We are a university student team that enters a yearly contest for self-steering underwater vehicles, held in a pool or pond. We need a new autonomous underwater vehicle for it and for our own experiments between contests.

1. One vehicle a year, built and repaired by students.
2. Works to 12 m in fresh water, sealed to IP68, on 12 V batteries.
3. Cruises at 0.5 m/s for an hour on a charge, and can reach 1 m/s.
4. Hovers, changes depth and turns on the spot without forward speed.
5. No longer than 1.7 m, no wider than 1.0 m and no heavier than 55 kg. It must be possible to hoist it.
6. Floats up by itself when power fails, with at least 0.5% spare buoyancy, and stays upright. We must be able to level it again after changing equipment.
7. A diver stops all propellers with one action, while the computer keeps running. Blade tips are guarded.
8. Carries our sonar altimeter (90 mm diameter, 215 mm long, 1.6 kg) and video camera (42 mm square, 151 mm long), both looking down, a hydrophone array on an M16 stem, and three PC/104 cards.
9. Takes a 4.5 mm data tether for tests, which must survive full thrust against it.
10. Two students reach batteries and computer at the poolside within 15 minutes, with hand tools. Sealing can be checked before each launch without a dive.
11. Stands on a flat deck without a cradle and without resting on sensors or propeller guards.
12. Cost matters a great deal: a cheap vehicle, built from common stock and catalogue goods wherever that works.

The university workshop turns, mills, saws, welds, routs and prints. Outside firms do sheet metal, casting, moulding, powder printing, circuit boards, extrusion and surface finishing.

The designer's answer:

**Speed, and what it costs in current**

I start with drag. The hull, motors, guards and frame should show about 0.1 m² to the flow. With a drag coefficient of 1, that gives 0.5 · 1000 · 0.1 · 0.5² = 12.5 N at cruise and 50 N at 1 m/s. Small bilge-pump motors with model-boat propellers give about 11 N each, so a pair of them would never reach 1 m/s. The lower unit of a 12 V trolling motor is sealed, cheap and drives its propeller directly. Held to 20 A, I expect 1.6 N m, 750 rpm and 105 N from each. Two make 210 N standing still, which leaves room for the thrust lost with speed.

At cruise I allow 10 A for all motors. Sealed lead-acid batteries of 7.2 Ah give perhaps two thirds of that at such a rate. Two in parallel would last under an hour; three give about 14 Ah, or 1.4 hours. A fourth feeds the electronics alone, so that a motor's starting current can't reset the computer. Lithium cells would be lighter, but the hull has to be weighed down anyway, and lead low in the hull helps to keep it upright.

**One pipe for everything dry**

Separate battery and computer housings would double the seals and put more power plugs in the water. I prefer one hull. A battery lying flat is 94 mm wide and 65 mm deep. With an 8 mm tray and a 64.5 mm high card box above it, the stack needs a circle of about 170 mm. Six-inch pipe has a bore of about 154 mm, so I take eight-inch schedule 40 PVC, 219.1 x 202.7 mm. Four batteries in a row take 606 mm, and the tube is 700 mm long.

At 12 m the water presses with 1.2 bar. A long PVC tube with an 8.2 mm wall collapses at 2E/(1-ν²) · (t/D)³, about 3.8 bar, so the margin is three. An aluminium tube would be stronger, but PVC is cheap and takes solvent cement.

Both ends get turned 6061 plugs with two O-rings of 5.33 mm cord. Pipe is seldom round, so I skim seats of 204 mm in it; the rings are then squeezed 13%. The screws sit outside the seals. For the check before launch, a hand pump with a gauge draws a vacuum of 0.05 bar in the hull through a valve. Pumping the hull up is ruled out: pipe makers forbid testing PVC with compressed air, as it can shatter. A deeper vacuum could open the batteries' own valves, which I buy to hold at least 0.07 bar.

For the same reason the relief valve in the bow cap lets battery gas out at 0.2 bar, a little under the 0.24 bar of air with which PVC sewers are tested. That pushes each cap with 650 N, where 0.8 bar would push with 2.6 kN. The stern cap's six M5 screws carry 109 N each, 3.4 MPa on the 6.35 mm of PVC round each hole.

**Hovering and turning**

Diving planes need forward speed, and a ballast pump is slow. I use two upright thrusters, 1,200 mm apart in flooded ducts ahead of and behind the hull, so they control pitch as well as depth. Here the bilge-pump motors are enough: 22 N together, against about 5 N of spare buoyancy. The ducts are four-inch pipe. Their 76 mm propellers run in an 82 mm ring, more than 80 mm inside the lower mouth. A hand could still reach them from below, so a printed grille with 8 mm slots is bonded into each mouth. I allow a third of the thrust for it, which leaves 15 N. The motors and propellers come out upward, past no grille.

The trolling motors lie 290 mm to each side. Opposed, they turn the vehicle with up to 2 · 105 · 0.29 = 61 N m, less in practice because one runs in reverse. Their guards are slices of 315 mm PVC pipe, 12 mm clear of the blade tips, and they set the width.

**Holding the thrusters without piercing the hull**

Bolting the motors to the pipe would add leak paths. Instead, two rolled hoops are clamped round it, each welded to a 20 mm aluminium rib. Two 20 mm square rails hang under the ribs and carry struts, guards and the tail. The hard case is ashore: if the vehicle leans on a guard, I allow 230 N upward at the motor, which I estimate bends one band's foot with 32 N m. The 3 mm hoop alone, 50 mm wide, would see 427 MPa, hence the rib.

The same ribs hold the lifting eyes. At 55 kg, with the weight an estimated 87 mm aft of the middle, the aft eye takes 364 N; it is rated for 140 kg. Below, they hold a flooded trim tube and end in horns. The horns reach 5.5 mm lower than the guards, 3.3 mm lower than the screw heads under these, and about 67 mm lower than the sensors.

Three brass discs on a rod in the trim tube weigh 0.73 kg in water. Half a metre of travel forward corrects about 17 degrees of pitch, with the weight an estimated 25 mm under the lift. Aft, only 42 mm is left, or 1.5 degrees.

**Opening it at the poolside**

The batteries and electronics form a drawer fixed to the bow cap. The team unplugs the tether lead at the bow, takes out eight screws and turns two long screws at the sides, which jack the cap off its O-rings and later draw it home. Fairing, cap and tray then slide out together on two aluminium angles, and a sprung pin stops them 394 mm out. Wires and cooling water connect blind at the stern. Each battery comes out by four screws from below; for the two rearmost, the pin is pulled and the drawer drawn right out.

The charge sockets can be reached only with the drawer out. That costs an opening per charge, but no charging gas collects in a closed hull. What the batteries give off later is still a hazard: hydrogen can burn from 4% in air, about 0.04 bar, long before the relief valve opens. A catalyst that recombines it has to be added.

The speed controllers sit on brass blocks with outside water pumped through, since still air behind PVC carries heat poorly. It brings water into the hull; braided hoses and a leak probe are my answer.

For the stop, a red key holds a magnet over a reed switch inside the hull, in series with the motor relay's coil. Pulling the key out drops the relay; the computer has its own battery. Nothing passes through the wall.

**Ends, sensors and tether**

For one vehicle a year, a mould for the fairings doesn't pay. They are printed in PA12, with 3 mm walls, and mostly filled with foam. Most flat parts are laser-cut, round ones turned and bars sawn, without moulds or dies. Altimeter and camera hang from a folded deck behind the stern cap, under a bent ABS cover with open sides. The camera has its own small pipe housing with an acrylic window. Without a test port it could only be checked by a dive, so its lid has a plugged one, under a hole in the deck, which takes the same pump as the hull. The cover comes off for that, by four screws; the plug's own ring goes unchecked until the lid gets a shut-off valve like the hull's, which isn't drawn yet.

The tether lead runs aft under the starboard rail. The tether's grip is shackled to an M8 eye in that rail, about 600 mm behind the propellers, which takes the 210 N and leaves the connector unloaded. The motor leads run inside the struts, which are poured full of resin.

**Order of work**

Bands and hull fittings come first, then the stern cap and the drawer's guides, which are bonded with the drawer, built on the bench meanwhile, as their jig. Rails with complete thrusters follow, then the drawer, the leak test, the trim tube, the sensors and the fairings. In service, a side thruster comes off with its rail.

**Against the list**

- Building and repair by students: not shown; a thruster change has to be tried.
- Depth and IP68: to be tested. The hull tube has its margin, but the bought motors' lip seals were made for shallow water and are the weak point.
- 12 V: met, by four 12 V batteries.
- An hour at 0.5 m/s, and 1 m/s: to be tested.
- Hover, depth and turning: thrust is there on paper; to be tested.
- Size: met, 1,525 mm long of 1,700 and 895 mm wide of 1,000.
- Mass: 48 kg by estimate, to be weighed. Hoisting: the eyes have the rating for a straight pull; the bands are to be load-tested.
- Buoyancy: about 1.1% by estimate, to be set in the water with the discs. Levelling: about 17 degrees of correction by estimate for a heavy stern, to be tested, but only 1.5 for a heavy bow. Some fixed weight has to move aft, so that the discs can start mid-tube.
- Upright: to be tested. Both side propellers turn the same way, and their 3.2 N m heels the hull about 16 degrees at full power. That comes from two identical stock propellers and stays open: one side needs a left-hand one, or the team must allow the heel.
- Stop: met, one pull. Tips: guarded all round, and the lift ducts have grilles below. From above, their blades lie about 125 mm down, past a gap of 28 mm round the motor; whether fingers reach them is to be tried with the power off, before release. ISO 13857 asks for 850 mm behind a slot that wide, so a lift-off grille has to be added on top too. Keeping hands out of the side guards is missed: they are open ahead and astern, and a hand can reach the blades there. A plain finger-proof grille is about three-quarters open and takes about 0.4 of the stream's dynamic pressure. At 1 m/s the water passes the propellers at about 1.4 m/s, so each grille would cost 0.4 · 500 · 1.4² · 0.06 = 23.5 N, and the four 94 N, against 50 N for the hull. A grille that leaves enough thrust for 1 m/s has to be worked out and tried.
- Sensors and cards: met, all have places; the camera's 151 mm go into 156.
- Tether: to be load-tested. The pull comes sideways on the eye and bends its shank with 210 N · 18 mm = 3.8 N m. Its ring sits 130 mm off centre, so a taut tether also turns the vehicle.
- Access in 15 minutes: to be timed. Leak check: missed for the four bought motors, which have no test port; how to check them has to be worked out. The main hull and the camera housing are checked by vacuum, all but the port plug's ring. One degree of warming alone changes it by about 0.003 bar, so the loss that still counts as tight is to be found by test.
- Standing: met on a flat deck, by 3.3 mm; tilted by more than about 0.8 degrees, it touches a screw head under a guard. Countersunk screws there would make that 1.4.
- Cost: not costed; the parts list has to be priced before ordering.

The model that follows has no grilles on the side guards or on top of the lift ducts, no hydrogen catalyst and no way to check the motors. Next:

1. Work out the side guards' grilles and measure the thrust behind them; this holds up release.
2. Add the lift ducts' upper grilles, measure the thrust left, and add the catalyst; these hold up release too.
3. Find the motors' check; the other parts needn't wait for it.

design.py (build123d, millimetres) builds the pieces and their assembly, and ends with product, the parts list, where each made piece names the folder of its shop programs. Part 1 of 4:

FILE: design.py
"""A student autonomous underwater vehicle: a pipe hull, two shrouded side thrusters and two ducted lift thrusters.

Hull coordinates: x to port, y aft from midway between the lifting eyes, h up from the hull's axis.
"""

import functools
import math
from bisect import bisect
from collections import namedtuple
from itertools import accumulate, product as combinations

from build123d import *


UP, DOWN, AFT, AHEAD, PORT, STARBOARD = (0, 0, 1), (0, 0, -1), (0, 1, 0), (0, -1, 0), (1, 0, 0), (-1, 0, 0)
SIDES = (1, -1)
PITCH = {3: 0.5, 4: 0.7, 5: 0.8, 6: 1, 8: 1.25}
CLEARANCE = {3: 3.4, 4: 4.5, 5: 5.5, 6: 6.6, 8: 8.5}
PIPE_THREAD, PIPE_PITCH = 13.157, 1.337  # G1/4
WASHER = (8.4, 16, 1.6)  # ISO 7089 M8
ON_BASE = (Align.CENTER, Align.CENTER, Align.MIN)

Drilling = namedtuple("Drilling", "at along d depth tap tap_depth pitch", defaults=(0, 0, 0))


def tapped(at, along, size, depth, pitch=None, drilled=None):
    """A hole threaded to depth, drilled two pitches further or as far as stated."""
    pitch = pitch or PITCH[size]
    return Drilling(at, along, round((size - pitch) * 20) / 20, drilled or depth + 2 * pitch, size, depth, pitch)


def radial(angle, r, z):
    """A point on a cylinder about Z, at an angle from +Y, and the way inward."""
    s, c = math.sin(math.radians(angle)), math.cos(math.radians(angle))
    return (r * s, r * c, z), (-s, -c, 0)


def corners(x, y):
    return list(combinations((x, -x), (y, -y)))


def on_circle(r, angles):
    return [(r * math.cos(math.radians(a)), r * math.sin(math.radians(a))) for a in angles]


# Hull: 8-inch schedule 40 pipe
HULL_OD, HULL_ID, HULL_L, HULL_EDGE = 219.1, 202.7, 700, 0.8
HULL_R, HULL_END = HULL_OD / 2, HULL_L / 2
SEAT_D, SEAT_L, MOUTH_R = 204, 45, 103.2  # skimmed seal seats, behind a wider mouth in which the O-rings clear the screw holes
VALVE_Y, SWITCH_Y, KEY_Y = -196, -122, 8
FLAT_D, FLAT_DEPTH = 20, 0.6  # flat seats for the sealing rings of the valve and the switch
BOW_SCREW_ANGLES, STERN_SCREW_ANGLES, CAP_SCREW_IN = [45 * (k + 0.5) for k in range(8)], range(30, 360, 60), 9  # the bow's leave both sides free for the draw screws
HULL_SEAT = [(MOUTH_R + 0.6, HULL_END), (MOUTH_R, HULL_END - 1.5), (MOUTH_R, HULL_END - 13.5), (SEAT_D / 2, HULL_END - 17), (SEAT_D / 2, HULL_END - SEAT_L), (HULL_ID / 2, HULL_END - SEAT_L - 2)]
COVER_CAP_ANGLES = (45, 315)  # the arched cover has two screws of its own in the stern cap, so that the cap keeps its six while the cover is off
BOW_SCREW_HOLES, STERN_SCREW_HOLES, COVER_CAP_HOLES = [[Drilling(*radial(a, HULL_R, s * (HULL_END - CAP_SCREW_IN)), CLEARANCE[5], 10) for a in angles]
                                                       for s, angles in ((1, BOW_SCREW_ANGLES), (-1, STERN_SCREW_ANGLES), (-1, COVER_CAP_ANGLES))]
HULL_HOLES = BOW_SCREW_HOLES + STERN_SCREW_HOLES + COVER_CAP_HOLES + [tapped(*radial(0, HULL_R, -VALVE_Y), PIPE_THREAD, 11.5, PIPE_PITCH), tapped(*radial(0, HULL_R, -SWITCH_Y), 10, 11, 1)]

# Vent: a sealing plug keeps the valve's port dry, and is taken out to vent the hull or draw its test vacuum. Inside, an elbow locks the valve,
# and a tube leads any drop down the port wall, behind the tray rail, to the bilge
VALVE_TOP, VALVE_PORT_L, VENT_PLUG_L, VENT_HEX = 38, 9, 8, 17
ELBOW_AXIS, ELBOW_REACH, ELBOW_STOP, ELBOW_THREAD_L = 17.5, 23.5, 5, 8
DRIP_D, DRIP_BORE, DRIP_BEND, DRIP_END_ANGLE, DRIP_WAY_W, DRIP_WAY_X = 8, 6, 45, 120, 10, 87
ELBOW_H = math.sqrt((HULL_ID / 2) ** 2 - VENT_HEX**2 / 3)  # its hexagon bears on the bore by two corners
DRIP_H, DRIP_R = ELBOW_H - ELBOW_AXIS, (HULL_ID - DRIP_D) / 2 - 0.1

# End caps: plugs with two O-rings of 5.33 cord
CAP_R, CAP_FLANGE, CAP_FLOOR = 106.1, 14, 2
SPIGOT_R, SPIGOT_L, PILOT_R = 101.9, 43, MOUTH_R - 0.1
CAP_GROOVES, CAP_GROOVE_W, CAP_GROOVE_R, CAP_CORD = (-26, -36), 7, 97.35, 5.33  # squeezed 13%
CAP_FACE_Y, CAP_FLOOR_Y = HULL_END + CAP_FLANGE, HULL_END + CAP_FLOOR
CAP_FRONT = [(CAP_R - 1, CAP_FLANGE), (CAP_R, CAP_FLANGE - 1), (CAP_R, 0)]
CAP_SPIGOT = [(SPIGOT_R - 1, -SPIGOT_L), (SPIGOT_R, 3 - SPIGOT_L), (SPIGOT_R, -16), (PILOT_R, -13), (PILOT_R, 0), (CAP_R, 0)]
CAP_RECESS = [(93, -SPIGOT_L), (92, 1 - SPIGOT_L), (92, -24), (85, -17), (85, CAP_FLOOR)]
BOW_CAP_TAPS, STERN_CAP_TAPS = [[tapped(*radial(a, PILOT_R, -CAP_SCREW_IN), 5, 12) for a in angles] for angles in (BOW_SCREW_ANGLES, (*STERN_SCREW_ANGLES, *COVER_CAP_ANGLES))]
FAIRING_SCREW_ANGLES, FAIRING_SCREW_IN = (45, 160, 200, 315), 7
FAIRING_TAPS = [tapped(*radial(a, CAP_R, FAIRING_SCREW_IN), 4, 10.5) for a in FAIRING_SCREW_ANGLES]
BOW_CAP_HOLES = BOW_CAP_TAPS + FAIRING_TAPS

# Frame rails and hull bands. Leaning on a shroud, the vehicle bends each band's foot with up to 32 N m, which asks for an aluminium rib on a rolled hoop
RAIL, RAIL_X, RAIL_H, RAIL_FROM, RAIL_TO = 20, 102, -90, -HULL_END, 700
RAIL_IN, RAIL_OUT, RAIL_TOP = RAIL_X - RAIL / 2, RAIL_X + RAIL / 2, RAIL_H + RAIL / 2
RAIL_CABLE_D = 12  # way of the motor's lead
BAND_Y, BAND_W, HOOP_T, RIB_W, RIB_R = 250, 50, 3, 20, 119.5
BAND_R = HULL_R + HOOP_T
RIB_BORE_R = BAND_R + 0.1
EYE_PAD_W, EYE_PAD_H, BAND_FILLET = 26, 126.5, 6.5
SLIT_W, SLIT_H, HOOP_GAP, HOSE_CLAMP_W = 8, -50, 4, 12
SLIT_ANGLE = 180 - math.degrees(math.asin(SLIT_H / BAND_R))
DOWEL_D, DOWEL_HOLE, BAND_DOWEL_X, BAND_DOWEL_L = 3, 3.05, 7.5, 20  # a dowel under each eye's collar sets its band's place and angle
BAND_DOWEL_H = EYE_PAD_H - BAND_DOWEL_L
HULL_DOWEL_HOLES = [Drilling((BAND_DOWEL_X, HULL_R, s * BAND_Y), AHEAD, DOWEL_HOLE, HULL_R - BAND_DOWEL_H) for s in SIDES]
TRIM_H, KEEL_R, KEEL_BORE, KEEL_LEAD = -149, 39, 60.6, 1.5  # keel eye for the trim tube
GUSSET = [(RAIL_IN - 3, RAIL_TOP), (KEEL_R, TRIM_H + 14)]  # from the foot to the keel eye
AXIS_Z, HORN_X, HORN_W = 253, 56, 14  # each keel eye ends in two horns, which keep the sensors and the trim tube off the bottom and the deck
HORN = [(-HORN_W / 2, TRIM_H), (HORN_X - HORN_W / 2, -AXIS_Z), (HORN_X + HORN_W / 2, -AXIS_Z), (HORN_W / 2, TRIM_H)]
BAND_TIES = [(s * 45, -116) for s in SIDES]  # holes for the ties of the motors' leads

# Two captive screws, level with the axis and given a turn each by turns, draw the bow cap home and jack it out, 230 N and 0.4 N m each.
# They hold it square against the 0.2 bar that may be left in the hull, 330 N each, and still have 7 of thread when its O-rings let go, 17 out
DRAW_R, DRAW_ANGLE = 118, 90
DRAW_L, DRAW_WASHER, DRAW_NUT_H, DRAW_PLAY = 60, (6.4, 12, 1.6), 3, 0.5
# Each runs in a cross dowel in a block, which is solvent-welded into a pocket in the hull's side and loads its cement with under 0.7 MPa
DRAW_BLOCK, DRAW_BLOCK_CORNER, DRAW_BLOCK_Y, CEMENT_GAP = (60, 24, 20), 8, -315, 0.1
CROSS_DOWEL_D, CROSS_DOWEL_HOLE, CROSS_DOWEL_X = 10, 10.2, 12 - DRAW_BLOCK[0] / 2
POCKET_X = DRAW_R - DRAW_BLOCK[2] / 2
DRAW_BLOCK_HOLE = Drilling((-DRAW_BLOCK[0] / 2, 0, DRAW_BLOCK[2] / 2), PORT, CLEARANCE[6], DRAW_BLOCK[0] + 1)
LUG_W, LUG_T, LUG_FROM, LUG_SCREW_R = 20, 8, 82, (91, 100.5)
LUG_HOLES = [Drilling((0, r, LUG_T), DOWN, CLEARANCE[size], LUG_T + 1) for r, size in zip((*LUG_SCREW_R, DRAW_R), (5, 5, 6))]
LUG_TAPS = [tapped(radial(s * DRAW_ANGLE, r, CAP_FLANGE)[0], DOWN, 5, 9.5) for s in SIDES for r in LUG_SCREW_R]

# Side thrusters: lower units of trolling motors, on their sides, in round shrouds of 315 mm pipe
THRUST_X, MOTOR_Y, MOTOR_R, MOTOR_L, STRUT_Y = 290, 44, 41, 256, 208
BARREL_FROM, BARREL_TO, BARREL_BORE_R, TIE_R, SHAFT_D = 50, 140, 37.5, 31, 9.5
SOCKET_D, SOCKET_REACH, SOCKET_DEPTH = 42, 62, 20
SKEG, SKEG_T = [(-30, 146), (-155, 108), (-155, 128), (-60, 216), (-20, 232)], 6
PROP_ANGLE, HUB_FROM, HUB_SEAT, HUB_TO, BLADE_Z, DRIVE_PIN_Z = -22, -2, -44, -62, -24, -6
PROP_PITCH = 120
BLADE = [(18, 42, 8, 0), (50, 72, 6, 4), (80, 92, 4.5, 13), (105, 88, 3.5, 24), (125, 60, 2.6, 36), (139, 16, 1.6, 48)]  # radius, chord, thickness, sweep
STRUT_D, STRUT_BORE, STRUT_PITCH, STRUT_LEAD = 28, 20, 1.5, 1.2
# A rubber bush on the lead shuts the passage in the socket's floor; the strut's thread is sealed, and it is poured full of potting resin from its foot
MOTOR_LEAD_D, LEAD_PASSAGE, LEAD_BUNG_D, LEAD_BUNG_L, LEAD_BUNG_FLANGE = 8.2, 12, 12.8, 6, (16, 1.5)  # the bush's wall is squeezed 17%
STRUT_L = THRUST_X - SOCKET_REACH + SOCKET_DEPTH - RAIL_OUT
FOOT_L, FOOT_W, FOOT_T, FOOT_PITCH, FOOT_BORE = 72, 48, 10, 25, STRUT_D + 0.3
FOOT_HOLES = [tapped((s * FOOT_PITCH, 0, FOOT_T), DOWN, 6, FOOT_T + 2.5) for s in SIDES]
SHROUD_OD, SHROUD_WALL, SHROUD_FROM, SHROUD_L, SHROUD_EDGE = 315, 6.2, -40, 115, 2
SHROUD_R = SHROUD_OD / 2
STAY_Y, STAY_D, STAY_STUD, STAY_THREAD = 61, 12, 13, 8
COLLAR_R, COLLAR_W, COLLAR_EAR, COLLAR_EAR_W, COLLAR_SLIT, PINCH_R = 55, 16, 71, 24, 4, 63
COLLAR_BORE, COLLAR_LEAD = 2 * MOTOR_R + 0.1, 0.6
STAY_L = SHROUD_R - SHROUD_WALL - COLLAR_R - 0.15
STAY_STUD_END = [(STAY_THREAD / 2 - 1, -STAY_STUD), (STAY_THREAD / 2, 1 - STAY_STUD), (STAY_THREAD / 2, 0), (STAY_D / 2, 0)]
STAY_RELIEF_W, STAY_RELIEF_R = 2.5, 3.1
STAY_HOLE, TOMMY_HOLE = tapped((0, 0, STAY_L), DOWN, 4, 11.5), Drilling((STAY_D / 2, 0, STAY_L - 22), STARBOARD, 4, STAY_D + 1)
SHROUD_HOLES = [Drilling(*radial(a, SHROUD_R, STAY_Y - SHROUD_FROM), CLEARANCE[4], 8) for a in (0, 180)]
COLLAR_HOLES = [tapped(*radial(a, COLLAR_R, COLLAR_W / 2), STAY_THREAD, 17.5) for a in (0, 180)] + [
    Drilling((-PINCH_R, COLLAR_EAR_W / 2, COLLAR_W / 2), AHEAD, CLEARANCE[5], COLLAR_EAR_W / 2),
    tapped((-PINCH_R, -COLLAR_EAR_W / 2, COLLAR_W / 2), AFT, 5, COLLAR_EAR_W / 2, drilled=COLLAR_EAR_W / 2 + 1.6)]
BRACKET_Y, BRACKET_L, BRACKET_W, BRACKET_PITCH = 15, 90, 24, 30
BRACKET_T = THRUST_X - SHROUD_R - RAIL_OUT
BRACKET_HOLES = [tapped((s * BRACKET_PITCH, 0, 0), UP, 6, BRACKET_T + 3) for s in SIDES]

# Fairings. Rows: distance from the root, half width, bottom, top, fullness above and below the axis
FAIRING_WALL, ROOT_WALL, SPOT_FACE = 3, 4, 0.4
BOW_ROWS = [(0, HULL_R, -HULL_R, HULL_R, 2, 2), (32, HULL_R, -HULL_R, HULL_R, 2, 2), (80, 108, -111, HULL_R, 2.2, 2.5), (130, 101, -114, 108, 2.6, 3.6),
            (185, 90, -114, 104, 2.8, 4.6), (225, 74, -110, 97, 2.9, 5), (270, 43, -101, 87, 3.1, 5), (305, 15, -92, 78, 3.4, 5), (315, 5, -86, 72, 3.5, 5)]
TAIL_Y = 635
TAIL_ROWS = [(0, HULL_R, -115, HULL_R, 2, 5), (36, HULL_R, -115, HULL_R, 2, 5), (85, 108, -115, 109, 2.9, 5), (135, 98, -114, 107, 3.3, 5),
             (180, 62, -110, 101, 3.4, 5), (215, 19, -104, 93, 3.5, 5), (225, 5, -98, 87, 3.5, 5)]
FOAM_FROM, PLUG_BAY = 30, (108, 76)  # foam level in the bow fairing, and the width and depth that are kept free for the plugs
TETHER_Y, TETHER_PAD_H, PAD_T = -392, 111, 11
SONAR_Y, SONAR_ANGLE, SONAR_D, SONAR_PAD_R, SONAR_PAD_T, SONAR_STEM = -395, 210, 50, 116, 15, 20  # to starboard, so that the trim rod draws out under the bow
TAIL_SCREW_Y, TAIL_BLOCK = (655, 685), (77, -76)

# The tether's lead arches from the bow over the starboard side, and runs aft in clips under the frame rail, inboard of the shroud, to a coupler at the stern.
# The tether plugs in there, behind a slack loop: its woven grip is shackled to an eye in the rail, which takes the pull 600 aft of the propellers
TETHER_D, TETHER_CLIP_Y, COUPLER_Y, TETHER_EYE_Y = 4.5, range(-290, 461, 150), 545, 625
COUPLER_L, COUPLER_DROP, COUPLER_AXIS, COUPLER_SCREW_Y = 50, 15, 10, (10, -10)
P_CLIP_D, P_CLIP_W, P_CLIP_T, P_CLIP_BEND, P_CLIP_HOLE, P_CLIP_SCREW, P_CLIP_END = 5, 10, 1.2, 1, 4.4, 10.5, 15.5
P_CLIP_AXIS, P_CLIP_LEGS = P_CLIP_D / 2 + P_CLIP_T, 2 * P_CLIP_T + 0.2

# Lift thrusters: ducts of 4-inch schedule 40 pipe
DUCT_OD, DUCT_ID, DUCT_TOP, DUCT_BOTTOM, DUCT_EDGE = 114.3, 102.3, 110, -116, 1.5
DUCT_SEAT = DUCT_OD + 0.4  # the printed hole is dressed to its pipe before bonding
BOW_DUCT_Y, STERN_DUCT_Y = -480, 720
DUCT_BORE = 104  # bored from below, to a shoulder for the nozzle ring
GRILLE_T, GRILLE_RIM, GRILLE_RIB, GRILLE_PITCH, GRILLE_IN = 8, 3, 2, 10, 2  # closes the lower mouth to fingers: slots of 8, over 70 from the blades
NOZZLE_R, NOZZLE_BORE_R, NOZZLE_L, NOZZLE_TOP = DUCT_BORE / 2 - 0.05, 41, 45, -8
NOZZLE_BORE = [(NOZZLE_R - 2, -NOZZLE_L), (NOZZLE_BORE_R + 2, 5 - NOZZLE_L), (NOZZLE_BORE_R, 11 - NOZZLE_L), (NOZZLE_BORE_R, -0.5), (NOZZLE_BORE_R + 0.5, 0)]
NOZZLE_OUTSIDE = [(NOZZLE_R - 0.8, -NOZZLE_L), (NOZZLE_R, 0.8 - NOZZLE_L), (NOZZLE_R, 0)]
# The motor's bracket is a bell mouth with three vanes and a cone under the motor; it passes down the narrowest pipe that the standard allows
SPIDER_R, SPIDER_T, SPIDER_MOUTH_R, SPIDER_HUB_R, SPIDER_TIP_R, SPIDER_PILOT = 49.9, 14, 48.5, 23, 9, 14
VANE_T, SPIDER_BOSS, SPIDER_GRIP = 3, 8, 4
ARM_ANGLES = (30, 150, 270)
SPIDER_SCREWS, LIFT_SCREWS = on_circle(45.5, ARM_ANGLES), on_circle(16, [a + 60 for a in ARM_ANGLES])
NOZZLE_HOLES = [tapped((x, y, 0), DOWN, 4, 12.5) for x, y in SPIDER_SCREWS]
LIFT_H, LIFT_R, LIFT_L, LIFT_SHAFT, LIFT_LEAD_H = NOZZLE_TOP + SPIDER_T, 23, 80, 3.2, 50
LIFT_HUB_FROM, LIFT_HUB_TO, LIFT_SET_Z, LIFT_PITCH = -13, -38, -17, 76
LIFT_BLADE = [(4, 10, 2, 0), (14, 21, 1.6, 3), (26, 29, 1.3, 9), (34, 21, 1, 16), (37.6, 8, 0.8, 21)]
LIFT_LEAD_D, PLUG_WAY, BUNG_T = 5.4, 20, 5  # the lead's plug passes through the duct's wall, and a split bung shuts the hole
DUCT_HOLES = [Drilling(*radial(0, DUCT_OD / 2, LIFT_LEAD_H), PLUG_WAY, 8)]

# Sensor bay under the arched cover
COVER_FROM, COVER_TO, COVER_T, COVER_ARC, COVER_SCREW_ANGLE = 277, 657, 3, 65, 30
COVER_SCREW_Y = (HULL_END - CAP_SCREW_IN, TAIL_Y + 12)
COVER_FOAM_FROM, COVER_FOAM_TO, COVER_FOAM_H = 385, 615, 82
COVER_VENT_D, COVER_VENT_ANGLE, COVER_VENT_Y = 7, 4, (COVER_FOAM_FROM - 10, COVER_FOAM_TO + 10)  # let the air out of the crown at both ends of the foam
COVER_HEAD_D = 11  # room for the heads of the stern cap's two upper screws
COVER_HOLES = [(COVER_SCREW_Y[0], COVER_CAP_ANGLES[0], CLEARANCE[5]), (COVER_SCREW_Y[0], STERN_SCREW_ANGLES[0], COVER_HEAD_D), (COVER_SCREW_Y[1], COVER_SCREW_ANGLE, CLEARANCE[4]),
               *[(y, COVER_VENT_ANGLE, COVER_VENT_D) for y in COVER_VENT_Y]]  # y, angle to each side of the crown, diameter
DECK_H, DECK_T, DECK_W, DECK_FLANGE, DECK_SCREW_X, DECK_SCREW_H = 30, 3, 96, 27, 28, 16
ALTIMETER_Y, ALTIMETER_D, ALTIMETER_L, CAMERA_Y = 449, 90, 215, 565
SENSOR_SCREWS, CAMERA_GLAND_Y, CAMERA_PORT_Y, DECK_OPENING = corners(34, 10), -36, 36, 22
CAMERA_L, CAMERA_SEAT_D, CAMERA_SEAT_L, CAMERA_MOUTH_R = 200, 103, 24, 52.3
PLUG_FLANGE, PLUG_R, PLUG_L, PLUG_GROOVE, PLUG_GROOVE_W, PLUG_GROOVE_R, PLUG_CORD, PLUG_SCREW_IN = 8, 51.4, 22, -17.2, 4.7, 48.5, 3.53, 6
PLUG_RIM_R, PLUG_SCREW_ANGLES = 60, range(45, 360, 90)  # the rims stand proud of the tube, as a hold for the fingers
PLUG_FRONT = [(PLUG_RIM_R - 1, PLUG_FLANGE), (PLUG_RIM_R, PLUG_FLANGE - 1), (PLUG_RIM_R, 0)]
PLUG_SPIGOT = [(PLUG_R - 0.7, -PLUG_L), (PLUG_R, 2 - PLUG_L), (PLUG_R, -11), (CAMERA_MOUTH_R - 0.1, -8.5), (CAMERA_MOUTH_R - 0.1, 0), (PLUG_RIM_R, 0)]
CAMERA_SEAT = [(CAMERA_MOUTH_R + 0.5, CAMERA_L / 2), (CAMERA_MOUTH_R, CAMERA_L / 2 - 1), (CAMERA_MOUTH_R, CAMERA_L / 2 - 9), (CAMERA_SEAT_D / 2, CAMERA_L / 2 - 11.5),
               (CAMERA_SEAT_D / 2, CAMERA_L / 2 - CAMERA_SEAT_L), (DUCT_ID / 2, CAMERA_L / 2 - CAMERA_SEAT_L - 1)]
CAMERA_EARS = [(28, 0), (-28, 0)]
CAMERA_TUBE_HOLES = [Drilling(*radial(a, DUCT_OD / 2, s * (CAMERA_L / 2 - PLUG_SCREW_IN)), CLEARANCE[4], 8) for s in SIDES for a in PLUG_SCREW_ANGLES]
PLUG_HOLES = [tapped(*radial(a, CAMERA_MOUTH_R - 0.1, -PLUG_SCREW_IN), 4, 12.5) for a in PLUG_SCREW_ANGLES]
CAMERA_LID_HOLES = PLUG_HOLES + [tapped((x, y, PLUG_FLANGE), DOWN, 4, 10.5) for x, y in SENSOR_SCREWS] + [tapped((x, y, -PLUG_L), UP, 3, 8) for x, y in CAMERA_EARS] + [
    tapped((0, CAMERA_GLAND_Y, PLUG_FLANGE), DOWN, 12, 15, 1.5, drilled=PLUG_FLANGE + PLUG_L + 1),
    tapped((0, CAMERA_PORT_Y, PLUG_FLANGE), DOWN, PIPE_THREAD, 11.5, PIPE_PITCH, drilled=PLUG_FLANGE + PLUG_L + 1)]  # test port

# Trim tube: 2-inch schedule 40 pipe, flooded. Its discs level the vehicle and leave it 1.1% buoyant, with its weight 25 below its lift
TRIM_OD, TRIM_ID, TRIM_L, TRIM_FROM = 60.3, 52.5, 711, -345
TRIM_LEAST_ID, TRIM_SEAT_D, TRIM_SEAT_L = 51.3, 53, 28  # the pipe's bore may be anything from 51.3 to 52.7, so both ends are bored for the plugs
TRIM_SEAT = [(TRIM_SEAT_D / 2 + 0.7, 0), (TRIM_SEAT_D / 2, 0.7), (TRIM_SEAT_D / 2, TRIM_SEAT_L)]  # radius, and depth from the end
# The fore plug is locked on the rod, and the rod screws into the cemented aft plug, so that all of it draws out from the bow
TRIM_FLANGE, TRIM_SPIGOT, TRIM_RECESS, TRIM_PLAY, TRIM_CONE = 4, 26, -8, 0.1, 4
TRIM_PLUG_FRONT = [(TRIM_OD / 2 - 2, TRIM_FLANGE), (TRIM_OD / 2, TRIM_FLANGE - 2), (TRIM_OD / 2, 0)]
TRIM_SPIGOT_R = TRIM_SEAT_D / 2 - TRIM_PLAY
TRIM_PLUG_SPIGOT = [(TRIM_SPIGOT_R - 1, -TRIM_SPIGOT), (TRIM_SPIGOT_R, 1 - TRIM_SPIGOT), (TRIM_SPIGOT_R, 0), (TRIM_OD / 2, 0)]
TRIM_RECESS_D, TRIM_ROD_L, TRIM_ROD_FROM = 22, 710, TRIM_FROM - TRIM_FLANGE
TRIM_THREAD = tapped((0, 0, TRIM_RECESS), DOWN, 8, TRIM_SPIGOT + TRIM_RECESS + 2.5, drilled=TRIM_SPIGOT + TRIM_RECESS + 3)
TRIM_PLUG_HOLES = [Drilling((0, s * 21, TRIM_FLANGE), DOWN, 6, TRIM_FLANGE + TRIM_SPIGOT + 1) for s in SIDES]
DISC_D, DISC_T, DISCS, DISCS_FROM = 50, 17, 3, 240

# Stop key: a plug with a red grip, which holds a magnet over a reed switch inside the hull, and is pulled right out
KEY_H, KEY_D, KEY_L, KEY_STEM, KEY_STEM_L = HULL_R + 15, 24, 66, 13.8, 44
KEY_GROOVE, KEY_GROOVE_W, KEY_GROOVE_D, MAGNET_D, MAGNET_L = -37, 2, 11.5, 8, 12
KEY_STROKE = 38  # where its O-ring leaves the bore
KEY_GRIP = [(KEY_D / 2 - 3, KEY_L), (KEY_D / 2, KEY_L - 3), (KEY_D / 2, 1)]
KEY_SHANK = [(KEY_STEM / 2 - 1, -KEY_STEM_L), (KEY_STEM / 2, 1 - KEY_STEM_L), (KEY_STEM / 2, 0), (KEY_D / 2 - 1, 0), (KEY_D / 2, 1)]
SOCKET_W, SOCKET_L, SOCKET_BORE = 26, 46, 14

# Tray, batteries and electronics
TRAY_W, TRAY_L, TRAY_T, TRAY_H = 152, 700, 8, -19
DECK = TRAY_H + TRAY_T  # top of the tray
# Two aluminium angles carry the batteries and the tray, and are bolted to the bow cap: at the drawer's stop they bear 48 N m, under 100 MPa
ANGLE_W, ANGLE_H, ANGLE_T, ANGLE_X, ANGLE_FROM, ANGLE_TO = 20, 25, 3, 80, -351, 320
LEDGE_H = TRAY_H - ANGLE_T  # underside of the angles
TRAY_SCREW_X, TRAY_SCREW_Y = 71, (-290, -151.5, 0, 151.5, 290)
# The rails' backs are cut to the bore as measured on the pipe; they are bonded on dowels in the stern cap, with the drawer as their jig
GUIDE_X, GUIDE_FLOOR, GUIDE_BACK, GUIDE_END, GUIDE_LIP, GUIDE_LEG = 75, ANGLE_X + 1, 90, 306.5, 9, 7
GUIDE_LOW, GUIDE_HIGH, GUIDE_FLARE, GUIDE_FLARE_L = LEDGE_H - 0.3, LEDGE_H + ANGLE_H + 0.5, 7.5, 25
GUIDE_DOWEL_X, GUIDE_DOWEL_H, GUIDE_DOWEL_L, GUIDE_DOWEL_IN = 96.6, GUIDE_HIGH + GUIDE_LIP - GUIDE_LEG / 2, 12, 7.5
GUIDE_HOLES = [Drilling((GUIDE_DOWEL_X, s * GUIDE_END, GUIDE_DOWEL_H), (0, -s, 0), DOWEL_HOLE, GUIDE_DOWEL_IN) for s in SIDES]
# A sprung pin rides along the starboard rail and drops into a pocket, which stops the drawer 394 out until the pin is pulled; ramps lift it on the way in
LATCH_Y, LATCH_H, LATCH_PIN, LATCH_TRAVEL, LATCH_POCKET_Y = 112, -4.5, 4, 5, 278
LATCH_LEFT = GUIDE_FLOOR - ANGLE_X  # of its travel, as it rides on the rail
RAMP_D, RAMP_DEPTH, RAMP_L, RAMP_CLEAR = 12, 5.5, 18, 0.5
RAMPS = [(GUIDE_END - RAMP_L, 1.3), (LATCH_POCKET_Y - RAMP_L, 1)]  # where each starts, and how many of its lengths it runs
BATTERY, BATTERY_Y, TAB_Y, TAB_H = (94, 151, 65), [151.5 * (k - 1.5) for k in range(4)], -60, (-11, -54)
SHEET, BEND_R = 1.5, 1.5
STRAP_W, STRAP_IN, STRAP_DEPTH, STRAP_OUT, STRAP_SCREWS = 60, 47.5, 64, 72.5, corners(66, 20)  # screwed from below, so that one battery comes out by itself
CLINCH_HOLE, CLINCH_D, CLINCH_H, CLINCH_ROOM = 5.4, 7.9, 2, 9  # self-clinching nut M4
PAD = (84, 56, 3)  # squeezed to 2
STOP_Y, STOP_W, STOP_FOOT, STOP_LEG, STOP_SCREWS = 303, 56, 22, 34, [(14, 13), (-14, 13)]
BOX_W, BOX_L, BOX_H, BOX_FOOT = 104, 120, 63, 67
BASE_W, BASE_H = BOX_W - 1, BOX_H - 2
COMPUTER_Y, CONTROLLER_Y = -205, -40
CARD, CARD_HOLES = (90, 96, 1.6), corners(40, 43)  # the controller board
PC104, CARD_FIRST, CARD_GAP, BUS_PINS = (96, 90), 12, 15.24, 10.5  # PC/104: the bus on the starboard edge, the plugs ahead and aft
PC104_HOLES = [(42.9, 36.2), (42.9, -37.5), (-42.9, 40), (-42.9, -40)]  # PC/104 mounting holes
BASE_SLOTS, BASE_SLOT_W = list(zip(CARD_HOLES, PC104_HOLES)), 3.6  # take either pattern
CARD_H = [DECK + SHEET + CARD_FIRST + k * (CARD_GAP + CARD[2]) for k in range(3)]
BOARD_STANDOFF = 30
BOARD_H = DECK + SHEET + BOARD_STANDOFF
BOX_SLOT, BOX_SLOT_H = (76, 10), [h - DECK + CARD[2] + 4 for h in CARD_H]
LID_SCREWS, FAN_SCREWS, FAN_OPENING = corners(61.5, 30), corners(16, 16), 37
PLUGS_AHEAD = {"battery": -29.5, "leak": -20.5, "depth": -11.5, "switch": -1.5, "reed": 8, "serial": 18, "computer": 29}  # x of the controller's sockets
PLUGS_AFT = {"starboard": -29.5, "stern": -19.5, "relay": -9.5, "pump": -0.5, "bow": 19.5, "port": 29.5}
COMPASS_Y, COMPASS_HOLES, COMPASS_STANDOFF, GYRO_EARS = -314, corners(28, 22), 40, [(27, 0), (-27, 0)]
FUSE_AT, FUSE_EARS = (12, 46), [(0, 15), (0, -15)]
RELAY_AT, RELAY_EARS = (-38, 86), [(21, 0), (-21, 0)]
PUMP_AT, PUMP_EARS = (0, 118), [(0, 19), (0, -19)]
BUS_X, BUS_Y, BUS_EARS = 13, 224, [(0, 54), (0, -54)]
BUS_STUDS, FUSE_STUDS = range(-40, 41, 20), range(-40, 41, 16)  # the first of each is the feed
SINK, SINK_X, SINK_Y, SINK_SCREWS = (30, 104, 16), 48, 224, [(10, 0), (-10, 0)]
DRIVER, DRIVER_Y, DRIVER_SCREWS = (30, 42, 18), 29, [(10, 15), (-10, -15)]
WATER_H, WATER_BORE, BARB_D, BARB_HEX, BARB_L, PUMP_W, PUMP_BARB_L = DECK + SINK[2] / 2, 2.5, 4.8, 5, 14, 26, 11
# The diaphragm pump moves air as well as water: dry, it draws 20 kPa against the 0.3 kPa that barbs and strainers hold back, and fills the loop within seconds of launch
PUMP_HEAD, PUMP_DRIVE, PUMP_MOTOR = (28, 22), (25.5, 36), (24.4, 67)  # length or diameter, and top
HOSE_D, HOSE_BORE, HOSE_BEND, CLIP_W = 8, 4, 24, 6  # good for 15 bar, against 1.2 bar of depth and the 1 bar at which the pump's bypass opens
HOSE_AFT, HOSE_IN = SINK_Y - SINK[1] / 2 - BARB_HEX - PUMP_AT[1], SINK_X - PUMP_W / 2
SINK_PORTS = [tapped((0, s * SINK[1] / 2, SINK[2] / 2), (0, -s, 0), 10, 12, 1, drilled=SINK[1] / 2 + 1) for s in SIDES]
SINK_TAPS = [tapped((x, s * DRIVER_Y + y, SINK[2]), DOWN, 3, 8) for s in SIDES for x, y in DRIVER_SCREWS]
SINK_COUNTERBORE = (6.5, 3)
LEAK_Y = 285
WIRE_X = 54  # the batteries' wires run and rise between the straps and the angles
TRAY_SLOTS = [(WIRE_X, 38), (WIRE_X, 130), (-WIRE_X, -122)]
TRAY_SLOT, TRAY_COUNTERBORE = (28, 11), (8.5, 3.5)
# With its eight cap screws out, the bow, its cap and the tray move as one drawer; wires and water plug in at the stern as it slides home
BLOCK, BLOCK_SIDE_Y, BLOCK_SIDE_Z, BLOCK_END_Z = (16, 44, 40), 14, 7, (16, 34)
BLOCK_X, BLOCK_Y = ANGLE_X - ANGLE_T - BLOCK[0] / 2, BLOCK[1] / 2 - CAP_FLOOR_Y
BLOCK_HOLES = [Drilling((0, BLOCK[1] / 2, z), AHEAD, CLEARANCE[5], BLOCK[1] + 1) for z in BLOCK_END_Z] + [
    tapped((BLOCK[0] / 2, s * BLOCK_SIDE_Y, BLOCK_SIDE_Z), STARBOARD, 5, BLOCK[0] + 2) for s in SIDES]
DOCK_W, DOCK_H, DOCK_NOSE, DOCK_PLUG_L, DOCK_SOCKET_L, DOCK_PLUG_Y = 52, 28, (44, 20, 10), 26, 37, 301
DOCK_EARS, DOCK_SCREWS, DOCK_AXIS_H = [(31, 0), (-31, 0)], [(16, 21), (-16, 21)], DECK + 15
LOOM_H, LOOM, LOOM_SOCKET_L, LOOM_PLUG_L, LOOM_EARS = 68, (20, 10), 14, 16, [(15, 0), (-15, 0)]  # the hull's own wires unplug here when the stern cap is drawn
COUPLING_SOCKET_L, COUPLING_PLUG_L, COUPLING_THREAD = 44, 50, 20
CELL_FUSE, CELL_FUSE_EARS = (10, 26, 22), [(0, 17), (0, -17)]
BATTERY_SIDES = (1, 1, 1, -1)  # the side of each battery's tabs
CELL_FUSES = [(s * WIRE_X, y + s * (TAB_Y - 38)) for s, y in zip(BATTERY_SIDES, BATTERY_Y)]
# Each bank has a keyed charge socket on the front of the tray, the motors' to port, and its fuse lies across under the tray's front edge
CHARGE_SOCKET, CHARGE_MOUTH, CHARGE_EARS = (12, 20, 18), (8.2, 15.6, 8), [(0, 15), (0, -15)]
CHARGE_SOCKETS, CHARGE_FUSES, CHARGE_WAYS = [[(s * x, y) for s in SIDES] for x, y in ((56, -286), (23, -336), (41, -315))]
CHARGE_WAY_D = 10


def spread(centres, offsets):
    return [(cx + x, cy + y) for cx, cy in centres for x, y in offsets]


BOXES = [(0, COMPUTER_Y), (0, CONTROLLER_Y)]
SINKS, BUSES = [(s * SINK_X, SINK_Y) for s in SIDES], [(s * BUS_X, BUS_Y) for s in SIDES]
UNIT_SCREWS = spread([(0, COMPASS_Y)], GYRO_EARS) + spread([FUSE_AT], FUSE_EARS) + spread([RELAY_AT], RELAY_EARS) + spread([PUMP_AT], PUMP_EARS) + spread(BUSES, BUS_EARS) + spread([(0, DOCK_PLUG_Y)], DOCK_EARS)
UNIT_SCREWS += spread(CHARGE_SOCKETS, CHARGE_EARS)
CELL_FUSE_SCREWS = spread(CELL_FUSES, CELL_FUSE_EARS) + spread(CHARGE_FUSES, [(y, x) for x, y in CELL_FUSE_EARS])
STRAP_BOLTS, STOP_BOLTS = spread([(0, y) for y in BATTERY_Y], STRAP_SCREWS), [(x, s * (STOP_Y + y)) for s in SIDES for x, y in STOP_SCREWS]
TRAY_BOLTS = [(s * TRAY_SCREW_X, y) for s in SIDES for y in TRAY_SCREW_Y]
TRAY_TAPS = UNIT_SCREWS + CELL_FUSE_SCREWS + spread(BOXES, LID_SCREWS) + spread(BOXES[:1], PC104_HOLES) + spread(BOXES[1:], CARD_HOLES) + spread([(0, COMPASS_Y)], COMPASS_HOLES) + spread(SINKS, SINK_SCREWS)
TRAY_HOLES = [tapped((x, y, TRAY_T), DOWN, 3, TRAY_T + 1.5) for x, y in TRAY_TAPS] + [
    Drilling((x, y, TRAY_T), DOWN, CLEARANCE[size], TRAY_T + 1) for size, places in ((4, STOP_BOLTS), (3, TRAY_BOLTS)) for x, y in places]
LATCH_HOLE = tapped((0, LATCH_Y, LATCH_H - LEDGE_H), PORT, 8, ANGLE_T + 1.5, 0.75)


def angle_holes(way):
    """The holes of an angle whose corner is the Y axis; way is -1 for the mirrored one."""
    nuts = [Drilling((ANGLE_X - x, way * y, 0), UP, CLINCH_HOLE, ANGLE_T + 1) for x, y in STRAP_BOLTS if x > 0]
    taps = [tapped((ANGLE_X - TRAY_SCREW_X, way * y, 0), UP, 3, ANGLE_T + 1) for y in TRAY_SCREW_Y]
    return nuts + taps + [Drilling((0, way * (BLOCK_Y + s * BLOCK_SIDE_Y), DECK + BLOCK_SIDE_Z - LEDGE_H), PORT, CLEARANCE[5], ANGLE_T + 1) for s in SIDES]


# Ports in the caps, as x and h: every outside lead ends in a keyed underwater plug
BOW_SOCKETS = {"lift": (34, 60), "tether": (-44, 22), "hydrophone": (44, 22)}
STERN_SOCKETS = {"lift": (-52, 56), "altimeter": (-24, 50), "camera": (24, 50)}
MOTOR_SOCKET, DEPTH_PORT, RELIEF_PORT = (62, 24), (-34, 60), (0, -50)
WET_HEX, WET_NOSE, WET_PLUG_L, TETHER_BOOT = 4, 12, 32, 39
PLATE = CAP_FLANGE - CAP_FLOOR
BOW_PORTS = [tapped((x, h, CAP_FLANGE), DOWN, 12, PLATE + 3.5, 1.5) for x, h in BOW_SOCKETS.values()] + [
    tapped((x, h, CAP_FLANGE), DOWN, PIPE_THREAD, PLATE + 3, PIPE_PITCH) for x, h in (DEPTH_PORT, RELIEF_PORT)] + [
    tapped((s * BLOCK_X, DECK + z, CAP_FLOOR), UP, 5, 7.5, drilled=8.9) for s in SIDES for z in BLOCK_END_Z] + LUG_TAPS
STERN_PORTS = [tapped((-x, h, CAP_FLANGE), DOWN, 12, PLATE + 3.5, 1.5) for x, h in STERN_SOCKETS.values()] + [hole for s in SIDES for hole in (
    tapped((s * MOTOR_SOCKET[0], MOTOR_SOCKET[1], CAP_FLANGE), DOWN, 16, PLATE + 3.5, 1.5), tapped((s * SINK_X, WATER_H, CAP_FLANGE), DOWN, 10, PLATE + 2.5, 1),
    tapped((s * DECK_SCREW_X, DECK_SCREW_H, CAP_FLANGE), DOWN, 4, 8.2, drilled=9.4), Drilling((s * GUIDE_DOWEL_X, GUIDE_DOWEL_H, -SPIGOT_L), UP, DOWEL_HOLE, 4.5))] + [
    tapped((x, h, CAP_FLOOR), UP, 3, 7.5) for x, h in spread([(0, DOCK_AXIS_H)], DOCK_SCREWS) + spread([(0, LOOM_H)], LOOM_EARS)]

TIE_HOLES = [Drilling((x, h, RIB_W / 2), DOWN, CLEARANCE[5], RIB_W + 1) for x, h in BAND_TIES]
BAND_HOLES = [tapped((0, EYE_PAD_H, 0), AHEAD, 8, 16.5, drilled=17), Drilling((BAND_DOWEL_X, EYE_PAD_H, 0), AHEAD, DOWEL_HOLE, 15), tapped((0, TRIM_H - KEEL_R, 0), AFT, 6, 11.5)] + [
    tapped((s * RAIL_X, RAIL_TOP, 0), AFT, 6, 12) for s in SIDES]
HOOP_HOLES = [Drilling((x, BAND_R, 0), AHEAD, d, HOOP_T + 1) for x, d in ((0, CLEARANCE[8]), (BAND_DOWEL_X, DOWEL_HOLE))]
STRUT_SCREW_Y = [STRUT_Y + s * FOOT_PITCH for s in SIDES]
BRACKET_SCREW_Y = [BRACKET_Y + s * BRACKET_PITCH for s in SIDES]
RAIL_HOLES = [Drilling((0, s * BAND_Y, RAIL / 2), DOWN, CLEARANCE[6], RAIL + 1) for s in SIDES] + [
    Drilling((RAIL / 2, y, 0), STARBOARD, d, RAIL + 1) for d, places in ((CLEARANCE[6], STRUT_SCREW_Y + BRACKET_SCREW_Y), (CLEARANCE[5], TAIL_SCREW_Y), (RAIL_CABLE_D, [STRUT_Y])) for y in places] + [
    tapped((RAIL / 2, y, 0), STARBOARD, size, RAIL + 2 * PITCH[size] + 0.5) for size, y in [(8, TETHER_EYE_Y), *[(4, COUPLER_Y + y) for y in COUPLER_SCREW_Y]]] + [
    tapped((0, y, -RAIL / 2), UP, 4, 10) for y in TETHER_CLIP_Y]


# ---------------------------------------------------------------- features


def aim(at, z, x=None):
    return Plane(at, x_dir=x, z_dir=z).location


def rod(d, z0, z1, at=(0, 0), mode=Mode.ADD):
    """A cylinder along Z."""
    with Locations((*at, min(z0, z1))):
        Cylinder(d / 2, abs(z1 - z0), align=ON_BASE, mode=mode)


def peg(d, length, at, along, mode=Mode.ADD):
    """A cylinder from a point along a direction."""
    with Locations(aim(at, along)):
        Cylinder(d / 2, length, align=ON_BASE, mode=mode)


def block(x, y, z0, z1, at=(0, 0), mode=Mode.ADD):
    with Locations((*at, min(z0, z1))):
        Box(x, y, abs(z1 - z0), align=ON_BASE, mode=mode)


def half_section(points):
    """A closed outline of (radius, z), to be revolved about Z."""
    with BuildSketch(Plane.XZ) as sketch:
        with BuildLine():
            Polyline(points, close=True)
        make_face()
    return sketch.sketch


def hexagon(flats, z=0):
    with BuildSketch(Plane.XY.offset(z)) as sketch:
        RegularPolygon(flats / 2, 6, major_radius=False)
    return sketch.sketch


def groove(bottom_r, outer_r, z, width):
    revolve(half_section([(bottom_r, z), (outer_r + 1, z), (outer_r + 1, z + width), (bottom_r, z + width)]), Axis.Z, mode=Mode.SUBTRACT)


def drill(holes):
    """Drilled holes with their points and threads."""
    cutters = []
    for hole in holes:
        r, point = hole.d / 2, hole.depth + 0.3 * hole.d
        mouth = [(hole.tap / 2, -0.5), (hole.tap / 2, hole.tap_depth), (r, hole.tap_depth)] if hole.tap else [(r, -0.5)]
        outline = Face(Wire.make_polygon([(x, 0, z) for x, z in [(0, -0.5), *mouth, (r, hole.depth), (0, point)]]))
        cutters.append(aim(hole.at, hole.along) * Solid.revolve(outline, 360, Axis.Z))
    add(cutters, mode=Mode.SUBTRACT)


def folded(points, thickness, radius, plane=Plane.XZ):
    """The section of a folded sheet, from the line along its middle."""
    with BuildSketch(plane) as sketch:
        with BuildLine():
            FilletPolyline(points, radius=radius + thickness / 2)
        trace(line_width=thickness)
    return sketch.sketch


def station(y, half, bottom, top, full_above, full_below):
    """A fairing's outline across Y: two half superellipses."""
    edges = []
    for high, power in ((top, full_above), (bottom, full_below)):
        turns = [k * math.pi / 600 for k in range(601)]
        fine = [Vector(half * math.copysign(abs(math.cos(t)) ** (2 / power), math.cos(t)), y, high * abs(math.sin(t)) ** (2 / power) * (0 < k < 600)) for k, t in enumerate(turns)]
        run = [0, *accumulate(math.hypot((b.X - a.X) / half, (b.Z - a.Z) / high) for a, b in zip(fine, fine[1:]))]
        spots = [(bisect(run, s := run[-1] * k / 16) - 1, s) for k in range(1, 16)]
        points = [fine[0], *(fine[i] + (fine[i + 1] - fine[i]) * ((s - run[i]) / (run[i + 1] - run[i])) for i, s in spots), fine[-1]]
        edges.append(Edge.make_spline(points, [Vector(0, 0, way * high * run[-1] / 16) for way in SIDES], parameters=list(range(17)), scale=False))
    return Wire(edges)


def even(rows, count=44):
    """Rows at even steps, on curves that pass through the given ones without overshoot."""
    steps = [math.hypot(b[0] - a[0], b[1] - a[1]) for a, b in zip(rows, rows[1:])]
    rates = [[(v - u) / h for u, v in zip(a, b)] for a, b, h in zip(rows, rows[1:], steps)]
    slopes = [rates[0], *([2 * p * q / (p + q) if p * q > 0 else 0 for p, q in zip(a, b)] for a, b in zip(rates, rates[1:])), rates[-1]]
    out = []
    for i in range(count):
        s, k = i * sum(steps) / (count - 1), 0
        while k < len(steps) - 1 and s > steps[k]:
            s, k = s - steps[k], k + 1
        t, h = s / steps[k], steps[k]
        out.append([(1 + 2 * t) * (1 - t) ** 2 * a + t * (1 - t) ** 2 * h * p + t * t * (3 - 2 * t) * b + t * t * (t - 1) * h * q for a, b, p, q in zip(rows[k], rows[k + 1], slopes[k], slopes[k + 1])])
    return out


@functools.cache
def skin(rows, wall=0.0, root=0.0):
    """A fairing's outer body along +Y; with a wall, the room inside it, which starts at root and ends short of the stem."""
    if wall:
        rows = rows[:-1]
        taper = [(rows[min(k + 1, len(rows) - 1)][1] - rows[max(k - 1, 0)][1]) / (rows[min(k + 1, len(rows) - 1)][0] - rows[max(k - 1, 0)][0]) for k in range(len(rows))]
        rows = [(max(y, root) if y else root, half - wall * math.hypot(1, t), bottom + wall, top - wall, *full) for (y, half, bottom, top, *full), t in zip(rows, taper)]
    return Solid.make_loft([station(*row) for row in even(rows)])


def blade(rows, pitch, z):
    """A propeller blade along +X, lofted through sections set at the pitch angle and swept back."""
    wires = []
    for r, chord, thickness, sweep in rows:
        angle = math.atan(pitch / (2 * math.pi * r))
        place = Rot(0, 0, sweep) * aim((r, 0, z), PORT, (0, math.cos(angle), math.sin(angle)))
        faces = [Edge.make_spline([(-s * chord / 2, 0), (0, s * thickness / 2), (s * chord / 2, 0)], parameters=[0, 1, 2]) for s in SIDES]
        wires.append(Wire([place * edge for edge in faces]))
    return Solid.make_loft(wires)


# ---------------------------------------------------------------- hull


def draw_block_outline(gap=0):
    with BuildSketch() as outline:
        RectangleRounded(DRAW_BLOCK[0] + 2 * gap, DRAW_BLOCK[1] + 2 * gap, DRAW_BLOCK_CORNER + gap)
    return outline.sketch


def make_hull_tube():
    with BuildPart() as tube:
        end = [(HULL_R, HULL_END - HULL_EDGE), (HULL_R - HULL_EDGE, HULL_END), *HULL_SEAT]
        revolve(half_section(end + [(r, -z) for r, z in reversed(end)]), Axis.Z)
        for y in (VALVE_Y, SWITCH_Y):
            peg(FLAT_D, 2, (0, HULL_R - FLAT_DEPTH, -y), AFT, Mode.SUBTRACT)
        with BuildSketch(*[Plane((s * POCKET_X, 0, -DRAW_BLOCK_Y), x_dir=UP, z_dir=(s, 0, 0)) for s in SIDES]):
            add(draw_block_outline(CEMENT_GAP))
        extrude(amount=DRAW_BLOCK[2], mode=Mode.SUBTRACT)
        drill(HULL_HOLES + HULL_DOWEL_HOLES)
    return tube.part


def make_cap(holes):
    with BuildPart() as cap:
        revolve(half_section([(0, CAP_FLANGE), *CAP_FRONT, *CAP_SPIGOT[-2::-1], *CAP_RECESS, (0, CAP_FLOOR)]), Axis.Z)
        for z in CAP_GROOVES:
            groove(CAP_GROOVE_R, SPIGOT_R, z, CAP_GROOVE_W)
        drill(holes)
    return cap.part


def make_bow_cap():
    return make_cap(BOW_CAP_HOLES + BOW_PORTS)


def make_stern_cap():
    return make_cap(STERN_CAP_TAPS + STERN_PORTS)

def band_outline():
    """The band's rib, with the pad for the eye, two feet for the rails, their gussets, and the keel eye with its horns."""
    with BuildSketch() as rib:
        Circle(RIB_R)
        Rectangle(EYE_PAD_W, EYE_PAD_H, align=(Align.CENTER, Align.MIN))
        Rectangle(2 * RAIL_OUT, -RAIL_TOP, align=(Align.CENTER, Align.MAX))
        Rectangle(2 * KEEL_R, -TRIM_H, align=(Align.CENTER, Align.MAX))
        Polygon(*GUSSET[::-1], *[(-x, h) for x, h in GUSSET], align=None)
        with Locations((0, TRIM_H)):
            Circle(KEEL_R)
        for s in SIDES:
            Polygon(*[(s * x, h) for x, h in HORN[::s]], align=None)
        fillet([v for v in rib.vertices() if abs(math.hypot(v.X, v.Y) - RIB_R) < 0.01 and abs(v.Y) > 1 or (round(abs(v.X)), round(v.Y)) in GUSSET], BAND_FILLET)
        fillet([v for v in rib.vertices() if v.Y < TRIM_H - 1 and abs(v.X) > 1], 3)
    return rib.sketch


def make_hull_band():
    with BuildPart() as band:
        extrude(band_outline(), RIB_W / 2, both=True)
        Hole(RIB_BORE_R)
        with Locations((0, TRIM_H, RIB_W / 2)):
            CounterSinkHole(KEEL_BORE / 2, KEEL_BORE / 2 + KEEL_LEAD, counter_sink_angle=90)
        block(50, SLIT_W, -RIB_W, RIB_W, (-RAIL_X, SLIT_H), Mode.SUBTRACT)
        drill(BAND_HOLES + TIE_HOLES)
    return band.part


def make_band_hoop():
    with BuildPart() as hoop:
        strip = half_section([(HULL_R, -BAND_W / 2), (BAND_R, -BAND_W / 2), (BAND_R, BAND_W / 2), (HULL_R, BAND_W / 2)])
        revolve(strip.rotate(Axis.Z, SLIT_ANGLE + HOOP_GAP / 2), Axis.Z, 360 - HOOP_GAP)
        drill(HOOP_HOLES)
    return hoop.part


def lug_outline():
    with BuildSketch() as outline:
        with Locations((0, LUG_FROM)):
            Rectangle(LUG_W, DRAW_R - LUG_FROM, align=(Align.CENTER, Align.MIN))
        fillet(outline.vertices().group_by(Axis.Y)[0], 2)
        with Locations((0, DRAW_R)):
            Circle(LUG_W / 2)
    return outline.sketch


def make_draw_lug():
    with BuildPart() as lug:
        extrude(lug_outline(), LUG_T)
        drill(LUG_HOLES)
    return lug.part


def make_draw_block():
    with BuildPart() as draw_block:
        extrude(draw_block_outline(), DRAW_BLOCK[2])
        with Locations((CROSS_DOWEL_X, 0)):
            Hole(CROSS_DOWEL_HOLE / 2)
        drill([DRAW_BLOCK_HOLE])
    return draw_block.part


def make_frame_rail():
    with BuildPart() as rail:
        block(RAIL, RAIL_TO - RAIL_FROM, -RAIL / 2, RAIL / 2, (0, (RAIL_FROM + RAIL_TO) / 2))
        drill(RAIL_HOLES)
    return rail.part


def socket_outline():
    with BuildSketch() as outline:
        Circle(SOCKET_W / 2)
        Rectangle(SOCKET_W, 30, align=(Align.CENTER, Align.MAX))
        with Locations((0, -KEY_H)):
            Circle(HULL_R, mode=Mode.SUBTRACT)
    return outline.sketch


def make_key_socket():
    with BuildPart() as socket:
        extrude(socket_outline(), -SOCKET_L)
        Hole(SOCKET_BORE / 2)
        with Locations((0, 0, -1)):
            Cone(SOCKET_BORE / 2, SOCKET_BORE / 2 + 1, 1, align=ON_BASE, mode=Mode.SUBTRACT)
    return socket.part


def make_stop_key():
    with BuildPart() as key:
        revolve(half_section([(0, KEY_L), *KEY_GRIP, *KEY_SHANK[-2::-1], (0, -KEY_STEM_L)]), Axis.Z)
        groove(KEY_GROOVE_D / 2, KEY_STEM / 2, KEY_GROOVE, KEY_GROOVE_W)
        rod(MAGNET_D + 0.1, -KEY_STEM_L, MAGNET_L - KEY_STEM_L, mode=Mode.SUBTRACT)
    return key.part


# ---------------------------------------------------------------- side thrusters


def make_strut():
    with BuildPart() as strut:
        rod(STRUT_D, 0, STRUT_L)
        chamfer(strut.faces().sort_by(Axis.Z)[-1].edges(), STRUT_LEAD)
        rod(STRUT_BORE, 0, STRUT_L, mode=Mode.SUBTRACT)
    return strut.part


def make_lead_bung():
    with BuildPart() as bung:
        rod(LEAD_BUNG_D, -LEAD_BUNG_L, 0)
        chamfer(bung.edges().group_by(Axis.Z)[0], 1)
        rod(LEAD_BUNG_FLANGE[0], 0, LEAD_BUNG_FLANGE[1])
        Hole(MOTOR_LEAD_D / 2)
    return bung.part


def make_strut_potting():
    with BuildPart() as potting:
        add(make_ring(MOTOR_LEAD_D, STRUT_BORE, STRUT_L))
        rod(LEAD_BUNG_FLANGE[0], STRUT_L - LEAD_BUNG_FLANGE[1], STRUT_L, mode=Mode.SUBTRACT)
    return potting.part


def foot_outline(bore=FOOT_BORE):
    with BuildSketch() as outline:
        RectangleRounded(FOOT_L, FOOT_W, 8)
        Circle(bore / 2, mode=Mode.SUBTRACT)
    return outline.sketch


def make_strut_foot():
    with BuildPart() as foot:
        extrude(foot_outline(), FOOT_T)
        drill(FOOT_HOLES)
    return foot.part


def collar_outline():
    with BuildSketch() as outline:
        Circle(COLLAR_R)
        Rectangle(COLLAR_EAR, COLLAR_EAR_W, align=(Align.MAX, Align.CENTER))
        fillet([v for v in outline.vertices() if abs(math.hypot(v.X, v.Y) - COLLAR_R) < 0.01 and v.X < 0], 4.5)
    return outline.sketch


def make_motor_collar():
    with BuildPart() as collar:
        extrude(collar_outline(), COLLAR_W)
        with Locations((0, 0, COLLAR_W)):
            CounterSinkHole(COLLAR_BORE / 2, COLLAR_BORE / 2 + COLLAR_LEAD, counter_sink_angle=90)
        block(COLLAR_EAR, COLLAR_SLIT, 0, COLLAR_W, (-PINCH_R, 0), Mode.SUBTRACT)
        drill(COLLAR_HOLES)
    return collar.part


def make_stay():
    with BuildPart() as stay:
        revolve(half_section([(0, -STAY_STUD), *STAY_STUD_END, (STAY_D / 2, STAY_L), (0, STAY_L)]), Axis.Z)
        groove(STAY_RELIEF_R, STAY_THREAD / 2, -STAY_RELIEF_W, STAY_RELIEF_W)
        drill([STAY_HOLE, TOMMY_HOLE])
    return stay.part


def make_shroud():
    with BuildPart() as shroud:
        rod(SHROUD_OD, 0, SHROUD_L)
        Hole(SHROUD_R - SHROUD_WALL)
        fillet(shroud.edges().filter_by(GeomType.CIRCLE), SHROUD_EDGE)
        drill(SHROUD_HOLES)
    return shroud.part


def make_shroud_bracket():
    with BuildPart() as bracket:
        block(BRACKET_L, BRACKET_W, 0, BRACKET_T + 1)
        peg(SHROUD_OD, 2 * BRACKET_L, (-BRACKET_L, 0, BRACKET_T + SHROUD_R), PORT, Mode.SUBTRACT)
        drill(BRACKET_HOLES)
    return bracket.part


# The trolling motor lies along Z from its propeller end, with the socket toward +X
def tie_holes(z0, z1):
    for s in SIDES:
        rod(5, z0, z1, (0, s * TIE_R), Mode.SUBTRACT)


def make_motor_end_bell():
    with BuildPart() as bell:
        revolve(half_section([(10, 0), (MOTOR_R - 4, 0), (MOTOR_R, 4), (MOTOR_R, BARREL_FROM), (BARREL_BORE_R, BARREL_FROM), (BARREL_BORE_R, BARREL_FROM + 6), (34.5, BARREL_FROM + 6),
                              (34.5, 16), (14, 16), (14, 32), (7, 32), (7, 12), (10, 12)]), Axis.Z)
        groove(BARREL_BORE_R - 1.6, BARREL_BORE_R, BARREL_FROM + 1.5, 2.8)
        tie_holes(0, 20)
        for s in SIDES:
            rod(9, 0, 5, (0, s * TIE_R), Mode.SUBTRACT)
    return bell.part


def make_motor_barrel():
    with BuildPart() as barrel:
        rod(2 * MOTOR_R, BARREL_FROM, BARREL_TO)
        chamfer(barrel.edges().filter_by(GeomType.CIRCLE), 0.6)
        rod(2 * BARREL_BORE_R, BARREL_FROM, BARREL_TO, mode=Mode.SUBTRACT)
    return barrel.part


def make_motor_nose():
    with BuildPart() as nose:
        with BuildSketch(Plane.XZ):
            with Locations((0, 196)):
                Ellipse(MOTOR_R, MOTOR_L - 196)
            with Locations((0, BARREL_TO)):
                Rectangle(2 * MOTOR_R, 196 - BARREL_TO, align=(Align.CENTER, Align.MIN))
            split(bisect_by=Plane.YZ)
        revolve(axis=Axis.Z)
        block(100, 100, BARREL_TO - 10, BARREL_TO, mode=Mode.SUBTRACT)
        rod(2 * BARREL_BORE_R, BARREL_TO - 6, BARREL_TO)
        peg(SOCKET_D, SOCKET_REACH, (0, 0, STRUT_Y - MOTOR_Y), PORT)
        with BuildSketch(Plane.XZ) as skeg:
            Polygon(*SKEG[::-1], align=None)
            fillet(skeg.vertices().group_by(Axis.X)[0], 7)
        extrude(amount=SKEG_T / 2, both=True)
        revolve(half_section([(0, BARREL_TO - 6), (34.5, BARREL_TO - 6), (34.5, 180), (11, 180), (11, 187), (8, 187), (8, 190), (27, 196), (27, 222), (14, 242), (0, 246)]), Axis.Z, mode=Mode.SUBTRACT)
        groove(BARREL_BORE_R - 1.6, BARREL_BORE_R, BARREL_TO - 4.3, 2.8)
        peg(STRUT_D, SOCKET_DEPTH, (SOCKET_REACH, 0, STRUT_Y - MOTOR_Y), STARBOARD, Mode.SUBTRACT)
        peg(LEAD_PASSAGE, SOCKET_REACH, (0, 0, STRUT_Y - MOTOR_Y), PORT, Mode.SUBTRACT)
        tie_holes(170, 190)
    return nose.part
